We need a friction torque limiter hub for people who run slow chain drives, mostly conveyors, handling gear and farm machines. When a load jams, they break chains or burn motors. The hub sits on the drive shaft and carries the customer's own sprocket. It should slip when the drive jams, in either direction, and pick up again by itself. The customer sets the slip torque anywhere from 50 to 240 N m, on the shaft, with ordinary wrenches, and vibration mustn't shift it. Plan on 5,000 a year. It's a middle-priced catalogue item.

The shaft is 1 inch (25.4 mm) with a 1/4 inch square key, and the hub has to stay put along it. Sprockets are flat steel plate from 8.7 mm (no. 50 chain) to 15.9 mm thick. We sell without the sprocket, and customers will bore theirs to whatever size we print. Chain pull goes up to 3.5 kN. The smallest sprockets leave 140 mm diameter inside the chain. Keep the sprocket's near face within 25 mm of the hub's rear end, so the pull stays close to the bearing, and the whole thing within 95 mm long with the thickest sprocket in. Under 4 kg, please, since one person holds it up while fitting it. Shafts turn at about 60 rpm, and a jam can last ten seconds before somebody hits stop. It's dusty, but under a guard.

We're a power transmission shop. We can pay for simple tooling at this volume, but one fitter puts these together at a bench with hand tools and no press, and there's no time to match parts to each other.

The designer's answer:

**What has to be squeezed, and how hard**

The sprocket is a flat plate, so I clamp it between two friction facings and use both sides. One side alone would need twice the clamp force for the same torque.

The sprocket needs a bearing to turn on when it slips, which I put inside its bore at 74 mm. The friction ring therefore runs from 74 mm to the outside diameter. With 127 mm outside, its area is 8,370 mm² and its effective radius 51.4 mm. At a dry friction coefficient of 0.3, 240 N m needs 240 / (2 × 0.3 × 0.0514) = 7.8 kN, and 50 N m needs 1.6 kN. I want reserve for a poorer coefficient, so I aim for 9.5 kN, which gives 290 N m and 1.1 MPa on the facings. A 100 mm outside diameter would also drive, but 240 N m would then take 9.1 kN on 3,550 mm², or 2.6 MPa, and the facings would wear faster. 127 mm still clears the chain.

**The spring, and how one person loads it**

Six coil springs could give the force. For 1.6 kN each I need about 5 mm wire and 25 mm outside diameter. With two working turns and two end turns they stand about 24 mm high. A single disc spring stands 7 mm. The disc layout comes to 84 mm with the thickest sprocket, so the coils would make it 101 mm and break the 95 mm limit.

The disc is 120.6 mm outside, 70 mm in the bore and 2.9 mm thick, with a 4.3 mm cone. The usual disc formula gives 10.6 kN at 3.2 mm of stroke. It assumes a stiff cross-section, so I count on a tenth less, 9.5 kN, until springs are measured.

A single large nut pressing on the spring would be simplest. On a 57 mm thread it needs roughly 0.2 × 9,500 × 0.057 = 108 N m, which means a special spanner and a long handle. So the nut is only run down by hand, and three 5/16-24 bolts through it do the loading. Each carries 3.2 kN and needs about 0.2 × 3,170 × 0.0079 = 5 N m on a 1/2 inch hexagon. The bolts are 12.7 mm long and the nut is 9.5 mm thick, so the heads seat after 3.2 mm. That leaves 1.1 mm of cone, so the bolts can't press the spring flat.

Bearing on the spring itself, the bolts would load it at three points only, so a pilot plate goes between and spreads the force. It also helps to hold the setting. It is keyed to the hub, and the bolts have cupped tips. The rim of each cup has only about 5 mm² of area, so 3.2 kN puts some 600 MPa on it. To sink into C45 it would need about three times the yield strength, some 1,000 MPa, so the tips hold by friction only. Bolts and nut therefore each have a lock that doesn't depend on the clamp force and can be reset.

The bolts are bought with a nylon patch, 3.2 to 8 mm from the tip, where it stays in the nut's thread at every setting. I ask for at least 0.5 N m of drag after five resettings. If shaking took away all other friction, the spring would turn a bolt back with 530 × 1.06 / 2π = 90 N mm when set to 50 N m, and with 440 N mm at 240 N m. The nut has a 10-32 lock screw in its rim, whose brass tip presses on the hub's thread. Tightened with 1.5 N m on top of the drag of its own patch, it pushes with about 1,550 N, and at a friction of 0.15 the tip holds 1,550 × 0.15 × 0.0286 = 6.6 N m. The spring can turn the nut back with 0.4 N m at the lowest setting and 2.4 N m at full stroke. The lock screw has a patch too, so that it stays in place when slack.

**Keying plates that move by 16 mm**

The far side of the stack shifts by the sprocket's thickness, and both plates there must slide without turning. The hub's 63.5 mm seat has three slots 10 mm wide, and the plates have three 9.85 mm lugs in their bores. The pilot plate, however, rides up beyond the seat and over the thread with any sprocket in. So the slot floors lie level with the thread's crests, where two lugs ride, and the third slot is deeper and runs on through the thread to the end of the hub. One lug on each plate is longer to suit. The plate stays centred and keyed at any height.

The pressure plate is worst off with the 15.9 mm sprocket, when only 5.2 mm of it is still in the full-width slots. Half of 290 N m at 30 mm radius is 4.8 kN. Over three flanks of 2.65 × 5.2 mm that is 117 MPa, which C45 steel carries, as it yields at some 330 MPa.

The same sprocket lifts the nut 2.4 mm past the hub's end. A 2.5 mm spigot on the nut reaches down into a recess in the pilot plate and keeps 8 mm of thread engaged.

**The pieces and how they are made**

The hub is C45 with its flange in one piece. Turned from 130 mm bar it would start at nearly 8 kg and end at 2 kg, so at 5,000 a year a drop forging pays for its dies. Friction face, seat, thread and bore are turned in one chucking so that they run true to each other. A 4 mm relief behind the thread lets the tool out, and the keyway goes right through for the broach. The flange is 8 mm thick. The set screw hole is wider than the key and takes nearly 5 mm off the keyway's sides, so with a full-length key 290 N m puts 22.8 kN on 67 × 3.2 mm, about 106 MPa.

The pressure plate is cut from 8 mm C45 plate, broached, and ground on its friction face to 7.9 mm. Making it and the flange twice as thick would add 16 mm and, with the longer barrel, about 1.5 kg, and break both limits. Pilot plate and nut are turned from hollow C45 bar, and one broach form serves both lugged bores. The disc spring is stamped, coned and hardened. The facings are hot-pressed rings of bakelite friction compound, 3.2 mm thick, left loose so that they can be changed.

The bush is pressed and sintered, with oil in its pores. A rib in one hub slot makes the sprocket turn on the bush and not the bush on the hub. It is 5.5 mm long for an 8.7 mm sprocket, so both facings can wear to half thickness before they pinch it. The sprocket is bored 74 H8.

Bought parts are the three bolts, the nut's lock screw and a 5/16-18 cup-point set screw, which presses on the key and holds the hub along the shaft.

**Putting it together**

The hub stands on its boss with the set screw started. Everything then drops on from above: facing, facing, pressure plate with its long lug in the deep slot, spring rim down, pilot plate lip down, nut by hand, and bolts until they touch. The nut's lock screw goes in from the side before the bolts, to hold the nut against the drag of their patches, and is then slackened a quarter turn for the customer. Nothing is pressed or matched. The bush is packed loose. The customer takes the stack off as far as the first facing, and fits bush and sprocket together. The bolts are shipped standing 1.6 mm through the nut, so they are backed out flush first, or only half their stroke would be left. Once the nut is run down again, the lock screw is tightened, and then the bolts are set.

**Check against the brief**

- Slip torque 50 to 240 N m: to be tested. I calculate 43 N m at 0.2 mm of stroke and 290 N m with the heads seated. If friction is only 0.25, the top is still 244 N m.
- Slips both ways and picks up by itself: met; nothing in it has a direction or needs resetting.
- Set on the shaft with ordinary wrenches: met, at about 5 N m a bolt plus the drag of its patch, and with a hexagon key for the lock screw.
- Setting holds under vibration: to be tested at 50 and at 240 N m, with bolts that have already been reset several times. The cupped tips alone wouldn't do, as each cup's rim sees only about 100 MPa at 50 N m and can't bite. By the sums above, the patches hold 0.5 N m against 0.09 N m from the spring at 50 N m, but against 0.44 N m at 240 N m. If the bolts creep there, they need a stronger patch. The lock screw holds 6.6 N m against 2.4 N m at most.
- Shaft and key: met, with a 25.4 mm bore and a 6.35 mm keyway.
- Stays put along the shaft: to be tested; it rests on the grip of one set screw.
- Sprockets 8.7 to 15.9 mm: met, with 8 mm of nut thread at the thick end.
- Chain pull 3.5 kN: about 10 MPa on the bush, 12 MPa where a slot faces the pull. In a jam it slides at 0.23 m/s, which makes 2.3 MPa m/s, and oil-filled sintered bushes stand about 1.8 continuously. Wear to be tested in ten-second slips; if it is too fast, the bush needs another material.
- Inside the chain, 140 mm: met, 127 mm.
- Sprocket face within 25 mm: met, 22.2 mm.
- Length within 95 mm: met. It is 84 mm with the thickest sprocket and the bolt heads standing up, and 73 mm as shipped.
- Under 4 kg: met, 3.3 kg.
- Ten-second jam at 60 rpm: to be tested. 240 N m makes 1.5 kW, or 15 kJ. If all of it went into the clamped ring of an 8.7 mm sprocket (0.57 kg), that would warm by about 55 K on average, and the rubbing face by more.
- Dust under a guard: not shown; wear and slip torque have to be measured with dust on the facings.
- Bench assembly with hand tools: met.
- Price: not costed.

The main weakness is wear. The spring's curve is flat only near full stroke, where 0.5 mm off each facing costs about 8% of the torque. At 240 N m the stroke is 1.7 mm, and the same wear costs nearly half. At 50 N m a quarter of a millimetre in total loses everything. The bolts take up the wear, and once their heads seat the nut is run down again, but low settings need checking often. How often is open: the wear per jam must be measured and the buyer asked whether he accepts the upkeep. If not, low settings need a softer spring. There are no seals either, and oil on the facings, from the chain or out of the bush, would cut the torque badly. If slip tests show that the bush sheds oil onto them, it must be replaced by a dry-running one before release. The spring is also highly stressed, by my estimate about 2,200 MPa in compression at its bore, so it must be pressed flat once at the maker's to set it.

design.py (build123d, millimetres) builds the pieces and their assembly, and ends with product, the parts list, where each made piece names the folder of its shop programs. Its other words: bodies: what moves as one, the first standing still; joins: how the copies of a body hold; joints: a tree, each at 0 in the pose drawn; after: joints that move first; holds_by: the pair that keeps a setting, or hand, or load; stops: copies that meet at the end of a range; followers: pushed along until they touch; springs: their two ends; order: each copy with the way it comes from, and how far; show: about six seconds of the product at work; comes_out: pulls right out; beside: lies by the product; part_of: the larger machine; yearly: how many are made in a year; spec: the ratings, loads, sizes and flows of such a product.

FILE: design.py
"""Friction torque limiter, size 500, with a 1 inch keyed bore, as sold: without its sprocket."""
from math import atan, pi, radians, tan

from build123d import *


OUTER_D = 127
EDGE = 0.3                # broken edges
CHAMFER = 0.8
ROOT_R = 0.4              # turned inside corners

# Hub; heights count from its rear face
HUB_L = 73
BORE_D = 25.4             # keyed hub 1 in
BORE_CHAMFER = 0.5
KEY_W = 6.35              # ANSI B17.1 keyway for a 1/4 in square key
KEY_TOP = 15.6            # from the axis
KEY_ANGLE = -63
BOSS_D = 63.5             # rear boss
BOSS_L = 11
BOSS_FILLET = 0.8
FRICTION_Z = 19           # the flange's friction face
SEAT_D = 63.5             # centres facings, bush and pressure plate
SEAT_TOP = 47
SEAT_LEAD = 0.5           # lead-in of the seat and its slots
THREAD_D = 57.15          # 2 1/4-16 UN
THREAD_PITCH = 25.4 / 16
THREAD_PLAY = 0.2         # on the pitch diameter, half from each piece: classes 2A and 2B
RELIEF_D = 54.8           # thread relief
RELIEF_W = 4
LEAD_W = 2.1              # lead-in of the thread
LEAD_H = LEAD_W * tan(radians(30))
SET_SCREW_D = 7.94        # ASME B18.3, 5/16-18 UNC x 5/8, cup point, over the key
SET_SCREW_PITCH = 25.4 / 18
SET_SCREW_L = 15.9
SET_SCREW_Z = 6
SET_SCREW_AF = 4
SET_SCREW_SOCKET = 5
SET_SCREW_POINT = 1.6
SET_SCREW_CUP = 4.2

# Three slots in the seat take the lugs of pressure plate and pilot plate, flank on flank: 115 MPa at
# 280 N m with the thickest sprocket. Above the seat two lugs ride on the thread's crests and the third
# runs on in a lock slot at the back, so the pilot plate is centred and keyed at any height
SLOTS = 3
SLOT_ANGLE = 180          # of the lock slot, from the keyway
SLOT_W = 10
SLOT_Z = 19.5             # where they end
SLOT_CORNER = 4
SLOT_FLOOR = 28.5         # from the axis: level with the crests
LOCK_FLOOR = 26
LUG_W = 9.85
LUG_CLEAR = 0.2           # over the floors
SLIDE_D = 63.8            # bore of both plates

# Facings, pressure plate and bush
SPROCKET_MAX = 15.9       # the thickest centre member that the stack takes
FACING_ID = 64.1          # rides on the seat
FACING_T = 3.2
FACING_DRAFT = 1
PLATE_T = 7.9             # 8 mm plate, its friction face ground
# The bush comes loose with the unit and is fitted with the sprocket: it lies in the sprocket's bore,
# shut in between the facings, and is shorter than the sprocket by their wear to half thickness.
# This one carries a no. 50 plate or any thicker one, at 10 MPa under 3.7 kN of chain pull
SPROCKET_T = 8.7          # ANSI no. 50; for a thinner plate the same tools press a shorter bush
BUSH_L = SPROCKET_T - FACING_T
BUSH_OD = 73.95           # a sprocket bored 74 H8 turns on it
BUSH_ID = 63.7            # slips onto the seat
BUSH_CHAMFER = 0.3
BUSH_LAND = 0.2           # beside each chamfer
RIB_W = 6                 # stands in a slot, so that the bush can't turn on the hub
RIB_TIP = 29              # from the axis
BUSH_Y = 75

# Disc spring, free. With friction 0.3 the limiter slips at 43 N m when the spring is flattened
# by 0.2 (1.4 kN), and at 290 N m by the full stroke of 3.2 (9.5 kN). There its curve is flat:
# 0.5 of wear on each facing costs 8% of the torque.
SPRING_OD = 120.6
SPRING_ID = 70
SPRING_T = 2.9
SPRING_CONE = 4.3         # as left by presetting
SPRING_ROLL = 0.8         # the upper rim, as the blanking die rolls it
SPRING_ROUND = 0.3        # the bearing edges and the bore, rounded in the barrel
SPRING_SLOPE = atan(2 * SPRING_CONE / (SPRING_OD - SPRING_ID))
ROUND_LOSS = SPRING_ROUND * (tan(pi / 4 + SPRING_SLOPE / 2) - 1)    # in height, at each bearing edge
SPRING_H = SPRING_T + SPRING_CONE
PRELOAD = 0.1

# Pilot plate and adjusting nut
NUT_D = 88.9
NUT_T = 9.5
NUT_GAP = 1.6             # between nut and pilot plate
SPIGOT_D = 63.5           # keeps 8 mm of thread engaged with the thickest sprocket
SPIGOT_L = 2.5
RECESS_D = 65             # in the pilot plate, clears the spigot
RECESS_H = 3
PILOT_T = 7.3
STEP_D = 76               # bears on the spring's inner edge
STEP_H = 2.3
LIP_D = 68.4              # centres the spring, whose bore closes by 0.7 at full stroke
LIP_H = 2.5
COUNTERBORE_D = 9         # takes a bolt's thread run-out, so that its head can seat
COUNTERBORE_H = 1.5

# Adjusting bolts: ASME B18.2.1, 5/16-24 UNF x 1/2
BOLTS = 3
BOLT_CIRCLE = 76.2
BOLT_ANGLE = -156
BOLT_D = 7.94
BOLT_PITCH = 25.4 / 24
BOLT_L = 12.7
BOLT_POINT = 0.7
BOLT_CUP = 6              # the cupped tips only rub on the keyed pilot plate: nylon patches lock the bolts
BOLT_RUN_OUT = 1.3        # plain shank under the head
HEAD_AF = 12.7
HEAD_H = 5.2
HEAD_TOP = 11             # flat inside the chamfer
HEAD_CHAMFER = 25         # degrees
HEAD_TURNS = (20, 52, 28)

# Lock screw in the nut's rim: 10-32 UNF x 1/2, its brass tip presses on the hub's thread.
# Shown a quarter turn slack, as shipped, since the nut comes off to fit the sprocket
LOCK_SCREW_D = 4.83
LOCK_SCREW_PITCH = 25.4 / 32
LOCK_SCREW_L = 12.7       # with its tip
LOCK_SCREW_AF = 2.38
LOCK_SCREW_SOCKET = 2.5
LOCK_SCREW_Z = 4.3        # in the nut: still on full thread with the thickest sprocket
LOCK_SCREW_ANGLE = BOLT_ANGLE + 180 / BOLTS    # midway between two bolts
LOCK_SCREW_GAP = 0.2
LOCK_TIP_D = 3
LOCK_TIP_L = 1.5

# The stack
PLATE_Z = FRICTION_Z + 2 * FACING_T
SPRING_Z = PLATE_Z + PLATE_T
PILOT_Z = SPRING_Z + SPRING_H - 2 * ROUND_LOSS - PRELOAD
TIP_Z = PILOT_Z + STEP_H + PILOT_T
NUT_Z = TIP_Z + NUT_GAP
BOLT_TRAVEL = BOLT_L - NUT_T - NUT_GAP    # until the heads seat
SLOT_ANGLES = [SLOT_ANGLE + 360 * k / SLOTS for k in range(SLOTS)]
BOLT_PLACES = [p.position for p in PolarLocations(BOLT_CIRCLE / 2, BOLTS, BOLT_ANGLE)]

UP = (Align.CENTER, Align.CENTER, Align.MIN)
CORNER = (Align.MIN, Align.MIN)
OUTWARD = (Align.MIN, Align.CENTER)
ON_END = (Align.CENTER, Align.MIN)


def band(inner_d, outer_d, z0, z1):
    """Adds the section of a ring to the open sketch."""
    with Locations((inner_d / 2, z0)):
        Rectangle((outer_d - inner_d) / 2, z1 - z0, align=CORNER)


def rim(part, d, *heights):
    """The circular edges of that diameter at those heights."""
    return [e for e in part.edges().filter_by(GeomType.CIRCLE)
            if abs(2 * e.radius - d) < 1e-3 and any(abs(e.arc_center.Z - z) < 1e-3 for z in heights)]


def slot(top):
    """Adds a slot's outline, open at that height, to the open sketch."""
    with Locations((0, SLOT_Z)):
        outline = Rectangle(SLOT_W, top - SLOT_Z, align=ON_END)
    fillet(outline.vertices().group_by(Axis.Y)[0], SLOT_CORNER)


def lugged_bore():
    """Adds the bore of pressure plate and pilot plate to the open sketch."""
    Circle(SLIDE_D / 2)
    for floor, count in ((SLOT_FLOOR, SLOTS), (LOCK_FLOOR, 1)):
        with PolarLocations(floor + LUG_CLEAR, count, SLOT_ANGLE):
            Rectangle(SLIDE_D / 2, LUG_W, align=OUTWARD, mode=Mode.SUBTRACT)


def cup(d, z):
    """Hollows the tip of a screw that points down."""
    with Locations((0, 0, z)):
        Cone(d / 2, 0, d / 2 * tan(radians(31)), align=UP, mode=Mode.SUBTRACT)


def make_hub():
    """The keyway points along +x."""
    with BuildPart() as hub:
        with BuildSketch(Plane.XZ):
            with BuildLine():
                Polyline((BORE_D / 2, 0), (BOSS_D / 2, 0), (BOSS_D / 2, BOSS_L),
                         (OUTER_D / 2, BOSS_L), (OUTER_D / 2, FRICTION_Z),
                         (SEAT_D / 2, FRICTION_Z), (SEAT_D / 2, SEAT_TOP),
                         (RELIEF_D / 2, SEAT_TOP), (RELIEF_D / 2, SEAT_TOP + RELIEF_W),
                         (THREAD_D / 2, SEAT_TOP + RELIEF_W), (THREAD_D / 2, HUB_L - LEAD_H),
                         (THREAD_D / 2 - LEAD_W, HUB_L), (BORE_D / 2, HUB_L), close=True)
            make_face()
        revolve(axis=Axis.Z)
        chamfer(rim(hub, BORE_D, 0, HUB_L), BORE_CHAMFER)
        chamfer(rim(hub, BOSS_D, 0) + rim(hub, OUTER_D, BOSS_L), CHAMFER)
        chamfer(rim(hub, OUTER_D, FRICTION_Z), EDGE)
        chamfer(rim(hub, SEAT_D, SEAT_TOP), SEAT_LEAD)
        fillet(rim(hub, BOSS_D, BOSS_L), BOSS_FILLET)
        fillet(rim(hub, SEAT_D, FRICTION_Z), ROOT_R)
        sides = [Plane.YZ.rotated((0, 0, angle)) for angle in SLOT_ANGLES]
        with BuildSketch(*[side.offset(SLOT_FLOOR) for side in sides]):  # drive slots, with flared mouths
            slot(SEAT_TOP)
            with Locations((0, SEAT_TOP)):
                Trapezoid(SLOT_W + 2 * SEAT_LEAD, SEAT_LEAD, 45, rotation=180, align=ON_END)
        extrude(amount=SEAT_D, mode=Mode.SUBTRACT)
        with BuildSketch(sides[0].offset(LOCK_FLOOR)):  # lock slot, on through the thread
            slot(HUB_L)
        extrude(amount=SEAT_D, mode=Mode.SUBTRACT)
        with BuildSketch():  # keyway
            Rectangle(KEY_TOP, KEY_W, align=OUTWARD)
        extrude(amount=HUB_L, mode=Mode.SUBTRACT)
        with BuildSketch(Plane.YZ):  # set screw hole
            with Locations((0, SET_SCREW_Z)):
                Circle(SET_SCREW_D / 2)
        extrude(amount=BOSS_D, mode=Mode.SUBTRACT)
    return hub.part


def make_bush(stock=0):
    """stock: what is left on the outside for sizing."""
    with BuildPart() as bush:
        Cylinder(BUSH_OD / 2 - BUSH_LAND, BUSH_L, align=UP)
        chamfer(bush.edges().filter_by(GeomType.CIRCLE), BUSH_CHAMFER)
        with Locations((0, 0, BUSH_L / 2)):
            Cylinder(BUSH_OD / 2 + stock, BUSH_L - 2 * BUSH_CHAMFER)
        with BuildSketch():  # bore with its rib
            Circle(BUSH_ID / 2)
            with Locations((RIB_TIP, 0)):
                Rectangle(BUSH_ID / 2, RIB_W, align=OUTWARD, mode=Mode.SUBTRACT)
        extrude(amount=BUSH_L, mode=Mode.SUBTRACT)
    return bush.part


def make_friction_facing():
    with BuildPart() as facing:
        with BuildSketch():
            Circle(OUTER_D / 2)
            Circle(FACING_ID / 2, mode=Mode.SUBTRACT)
        extrude(amount=FACING_T, taper=FACING_DRAFT)
    return facing.part


def make_pressure_plate():
    with BuildPart() as plate:
        Cylinder(OUTER_D / 2, PLATE_T, align=UP)
        chamfer(rim(plate, OUTER_D, 0, PLATE_T), EDGE)
        with BuildSketch():
            lugged_bore()
        extrude(amount=PLATE_T, mode=Mode.SUBTRACT)
    return plate.part


def make_disc_spring():
    with BuildPart() as spring:
        with BuildSketch(Plane.XZ) as section:
            with BuildLine():
                Polyline((SPRING_OD / 2, 0), (SPRING_OD / 2, SPRING_T),
                         (SPRING_ID / 2, SPRING_H), (SPRING_ID / 2, SPRING_CONE), close=True)
            make_face()
            bearing_rim, upper_rim, *bore = sorted(section.vertices(), key=lambda v: (-v.X, v.Y))
            fillet([bearing_rim, *bore], SPRING_ROUND)
            fillet(upper_rim, SPRING_ROLL)
        revolve(axis=Axis.Z)
    return spring.part


def make_pilot_plate():
    """z = 0 is the face that bears on the spring."""
    top = STEP_H + PILOT_T
    with BuildPart() as pilot:
        with BuildSketch(Plane.XZ):
            band(0, LIP_D, -LIP_H, 0)
            band(0, STEP_D, 0, STEP_H)
            band(0, NUT_D, STEP_H, top - RECESS_H)
            band(RECESS_D, NUT_D, top - RECESS_H, top)
        revolve(axis=Axis.Z)
        chamfer(rim(pilot, NUT_D, STEP_H, top), CHAMFER)
        chamfer(rim(pilot, RECESS_D, top) + rim(pilot, LIP_D, -LIP_H), EDGE)
        fillet(rim(pilot, LIP_D, 0) + rim(pilot, STEP_D, STEP_H) + rim(pilot, RECESS_D, top - RECESS_H), ROOT_R)
        with BuildSketch():
            lugged_bore()
        extrude(amount=top, both=True, mode=Mode.SUBTRACT)
    return pilot.part


def make_adjusting_nut():
    """z = 0 is the face toward the pilot plate."""
    with BuildPart() as nut:
        with BuildSketch(Plane.XZ):
            band(THREAD_D, SPIGOT_D, -SPIGOT_L, 0)
            band(THREAD_D, NUT_D, 0, NUT_T)
        revolve(axis=Axis.Z)
        chamfer(rim(nut, NUT_D, 0, NUT_T), CHAMFER)
        chamfer(rim(nut, THREAD_D, -SPIGOT_L, NUT_T), BORE_CHAMFER)
        chamfer(rim(nut, SPIGOT_D, -SPIGOT_L), EDGE)
        fillet(rim(nut, SPIGOT_D, 0), ROOT_R)
        with Locations(*[(p.X, p.Y, NUT_T) for p in BOLT_PLACES]):
            CounterBoreHole(BOLT_D / 2, COUNTERBORE_D / 2, COUNTERBORE_H)
        with BuildSketch(Plane.YZ.rotated((0, 0, LOCK_SCREW_ANGLE))):  # lock screw hole
            with Locations((0, LOCK_SCREW_Z)):
                Circle(LOCK_SCREW_D / 2)
        extrude(amount=NUT_D, mode=Mode.SUBTRACT)
    return nut.part


def make_adjusting_bolt():
    """z = 0 is under the head."""
    with BuildPart() as bolt:
        with BuildSketch():
            RegularPolygon(HEAD_AF / 2, 6, major_radius=False)
        extrude(amount=HEAD_H)
        Cone(HEAD_TOP / 2 + HEAD_H / tan(radians(HEAD_CHAMFER)), HEAD_TOP / 2, HEAD_H, align=UP, mode=Mode.INTERSECT)
        with BuildSketch():
            Circle(BOLT_D / 2)
        extrude(amount=-BOLT_L)
        chamfer(rim(bolt, BOLT_D, -BOLT_L), BOLT_POINT)
        cup(BOLT_CUP, -BOLT_L)
    return bolt.part


def make_set_screw():
    """z = 0 is the socket end."""
    with BuildPart() as screw:
        with BuildSketch():
            Circle(SET_SCREW_D / 2)
        extrude(amount=-SET_SCREW_L)
        chamfer(rim(screw, SET_SCREW_D, -SET_SCREW_L), SET_SCREW_POINT)
        cup(SET_SCREW_CUP, -SET_SCREW_L)
        with BuildSketch():
            RegularPolygon(SET_SCREW_AF / 2, 6, major_radius=False)
        extrude(amount=-SET_SCREW_SOCKET, mode=Mode.SUBTRACT)
    return screw.part


def make_lock_screw():
    """z = 0 is the socket end."""
    with BuildPart() as screw:
        with BuildSketch():
            Circle(LOCK_SCREW_D / 2)
        extrude(amount=LOCK_TIP_L - LOCK_SCREW_L)
        with BuildSketch():
            Circle(LOCK_TIP_D / 2)
        extrude(amount=-LOCK_SCREW_L)
        with BuildSketch():
            RegularPolygon(LOCK_SCREW_AF / 2, 6, major_radius=False)
        extrude(amount=-LOCK_SCREW_SOCKET, mode=Mode.SUBTRACT)
    return screw.part


if __name__ == "__main__":
    keyed = Rot(0, 0, KEY_ANGLE)
    facing, bolt = make_friction_facing(), make_adjusting_bolt()
    assembly = Compound(children=[
        keyed * make_hub(),  # Hub-1
        keyed * Location((KEY_TOP + SET_SCREW_L, 0, SET_SCREW_Z), (0, 90, 0)) * make_set_screw(),  # Set screw-1
        Location((0, BUSH_Y, 0)) * make_bush(),  # Bush-1
        *[Location((0, 0, FRICTION_Z + k * FACING_T)) * facing for k in range(2)],  # Friction facing
        keyed * Location((0, 0, PLATE_Z)) * make_pressure_plate(),  # Pressure plate-1
        Location((0, 0, SPRING_Z - ROUND_LOSS - PRELOAD / 2)) * make_disc_spring(),  # Disc spring-1
        keyed * Location((0, 0, PILOT_Z)) * make_pilot_plate(),  # Pilot plate-1
        Location((0, 0, NUT_Z)) * make_adjusting_nut(),  # Adjusting nut-1
        Rot(0, 0, LOCK_SCREW_ANGLE) * Location((THREAD_D / 2 + LOCK_SCREW_GAP + LOCK_SCREW_L, 0, NUT_Z + LOCK_SCREW_Z), (0, 90, 0)) * make_lock_screw(),  # Lock screw-1
        *[Location((p.X, p.Y, TIP_Z + BOLT_L), turn) * bolt for p, turn in zip(BOLT_PLACES, HEAD_TURNS)],  # Adjusting bolt
    ])

RATED_NM = 280            # slip torque
CLAMP_N = 9100            # spring force at that torque
Z = [0, 0, 1]
KEY_WAY = list(Vector(1, 0, 0).rotate(Axis.Z, KEY_ANGLE))
LOCK_WAY = list(Vector(1, 0, 0).rotate(Axis.Z, LOCK_SCREW_ANGLE))
NUT_DOWN = -360 * (NUT_GAP - PRELOAD) / THREAD_PITCH
NUT_OPEN = 360 * SPROCKET_MAX / THREAD_PITCH
NUT_OFF = 360 * (HUB_L - NUT_Z + SPIGOT_L) / THREAD_PITCH
BOLT_IN = -360 * BOLT_TRAVEL / BOLT_PITCH    # head seated
BOLT_OUT = 360 * NUT_GAP / BOLT_PITCH        # tip withdrawn into the nut
BOLT_OFF = 360 * (NUT_GAP + NUT_T - COUNTERBORE_H) / BOLT_PITCH
SPRING_STROKE = BOLT_L - NUT_T
NUMBERS = range(1, BOLTS + 1)
BOLT_COPIES = [f"Adjusting bolt-{n}" for n in NUMBERS]

product = {
    "name": "Friction torque limiter, size 500, 1 inch bore",
    "yearly": 5000,
    "part_of": "conveyor chain drive",
    "pieces": {
        "Hub": {"folder": "hub", "material": "steel C45", "finish": "blackened steel",
                "threads": [{"male": True, "d": THREAD_D, "pitch": THREAD_PITCH, "from": [0, 0, SEAT_TOP + RELIEF_W], "to": [0, 0, HUB_L]}]},
        "Bush": {"folder": "bush", "material": "sintered steel"},
        "Friction facing": {"folder": "friction_facing", "material": "bakelite", "finish": "#5a4e3a plastic"},
        "Pressure plate": {"folder": "pressure_plate", "material": "steel C45", "finish": "blackened steel"},
        "Disc spring": {"folder": "disc_spring", "material": "spring steel", "finish": "#787970 steel"},
        "Pilot plate": {"folder": "pilot_plate", "material": "steel C45", "finish": "blackened steel"},
        "Adjusting nut": {"folder": "adjusting_nut", "material": "steel C45", "finish": "blackened steel",
                          "threads": [{"male": False, "d": THREAD_D, "pitch": THREAD_PITCH, "from": [0, 0, -SPIGOT_L], "to": [0, 0, NUT_T]}]},
        "Adjusting bolt": {"bought": "hexagon bolt 5/16-24 UNF x 1/2, grade 5, cup point, nylon patch", "material": "bolt steel 23MnB4", "finish": "blackened steel", "grams": 10,
                           "threads": [{"male": True, "d": BOLT_D, "pitch": BOLT_PITCH, "from": [0, 0, -BOLT_RUN_OUT], "to": [0, 0, -BOLT_L]}]},
        "Set screw": {"bought": "socket set screw 5/16-18 UNC x 5/8, cup point", "material": "alloy steel 42CrMo4", "finish": "blackened steel", "grams": 5,
                      "threads": [{"male": True, "d": SET_SCREW_D, "pitch": SET_SCREW_PITCH, "from": [0, 0, 0], "to": [0, 0, -SET_SCREW_L]}]},
        "Lock screw": {"bought": "socket set screw 10-32 UNF x 1/2, brass tip, nylon patch", "material": "alloy steel 42CrMo4", "finish": "blackened steel", "grams": 1.5,
                       "threads": [{"male": True, "d": LOCK_SCREW_D, "pitch": LOCK_SCREW_PITCH, "from": [0, 0, 0], "to": [0, 0, LOCK_TIP_L - LOCK_SCREW_L]}]},
    },
    "bodies": {
        "facings": ["Friction facing-1", "Friction facing-2"],
        "hub": ["Hub-1", "Set screw-1"],
        "plate": ["Pressure plate-1", "Disc spring-1"],
        "pilot": ["Pilot plate-1"],
        "nut": ["Adjusting nut-1", "Lock screw-1"],
        **{f"bolt {n}": [f"Adjusting bolt-{n}"] for n in NUMBERS},
    },
    "beside": ["Bush-1"],
    # The facings are loose rings: one rests so only in the opened stack; in use they are clamped
    "joins": [["Friction facing-2", "Friction facing-1", "rests"]],
    "joints": [
        # In use either face of each facing may slip, and the hub turns with its shaft
        {"name": "slip", "type": "hinge", "on": "facings", "moves": "hub", "at": [0, 0, FRICTION_Z], "axis": Z,
         "holds_by": ["Friction facing-2", "Pressure plate-1"]},
        {"name": "nut", "type": "screw", "on": "hub", "moves": "nut", "at": [0, 0, NUT_Z], "axis": Z,
         "pitch": THREAD_PITCH, "range": [NUT_DOWN, NUT_OFF], "comes_out": True,
         "after": {f"bolt {n}": BOLT_OUT for n in NUMBERS}},
        # The travel for a sprocket, which then holds the plate up. To fit it and its bush, the nut comes off
        # and pilot plate, spring, pressure plate and upper facing are lifted away
        {"name": "open", "type": "slide", "on": "hub", "moves": "plate", "at": [0, 0, PLATE_Z], "axis": Z,
         "range": [0, SPROCKET_MAX], "after": {"nut": NUT_OPEN}, "holds_by": "hand"},
        # From the slack spring to full stroke, which takes the nut run down and the bolts seated
        {"name": "squeeze", "type": "slide", "on": "plate", "moves": "pilot", "at": [0, 0, PILOT_Z], "axis": Z,
         "range": [PRELOAD - SPRING_STROKE, PRELOAD]},
        *[{"name": f"bolt {n}", "type": "screw", "on": "nut", "moves": f"bolt {n}", "at": [p.X, p.Y, NUT_Z], "axis": Z,
           "pitch": BOLT_PITCH, "range": [BOLT_IN, BOLT_OFF], "comes_out": True} for n, p in zip(NUMBERS, BOLT_PLACES)],
    ],
    "stops": [{"joint": f"bolt {n}", "at": BOLT_IN, "between": [f"Adjusting bolt-{n}", "Adjusting nut-1"]} for n in NUMBERS],
    "followers": [{"joint": "squeeze", "between": ["Pilot plate-1", *BOLT_COPIES], "toward": 1}],
    # The spring pushes along the axis, all round: its rim bears on the pressure plate and its
    # inner edge on the pilot plate
    "springs": [{"copy": "Disc spring-1", "from": ["plate", [SPRING_ID / 2, 0, SPRING_Z]], "to": ["pilot", [SPRING_ID / 2, 0, PILOT_Z]]}],
    "order": [
        {"put": ["Hub-1"]},
        {"put": ["Set screw-1"], "from": KEY_WAY, "travel": 50},
        *[{"put": [copy], "from": Z, "travel": 60 + 25 * k} for k, copy in enumerate((
            "Friction facing-1", "Friction facing-2", "Pressure plate-1", "Disc spring-1", "Pilot plate-1", "Adjusting nut-1"))],
        {"put": ["Lock screw-1"], "from": LOCK_WAY, "travel": 50},
        {"put": BOLT_COPIES, "from": Z, "travel": 240},
        {"put": ["Bush-1"], "from": [0, 1, 0], "travel": 40},
    ],
    "show": [
        {"move": {f"bolt {n}": BOLT_IN for n in NUMBERS}, "seconds": 2},
        {"move": {"slip": 360}, "seconds": 3, "steady": True},
        {"move": {f"bolt {n}": 0 for n in NUMBERS}, "seconds": 1},
    ],
    "spec": {
        "size": [OUTER_D, OUTER_D, HUB_L], "grams": 3300,
        "mates": [["Hub-1", "keyed hub 1 in"]],
        # One bolt's share: the three are tightened in turn
        "work": [{"drive": "bolt 1", "by": "hand", "out": "squeeze", "travel": BOLT_TRAVEL, "newtons": CLAMP_N / BOLTS}],
        # The clamp force is the spring's, all round the plate, and closes through hub and nut
        "loads": [{"joint": "slip", "newton_metres": RATED_NM}, {"on": "Pressure plate-1", "newtons": CLAMP_N, "way": [0, 0, -1]}],
    },
}
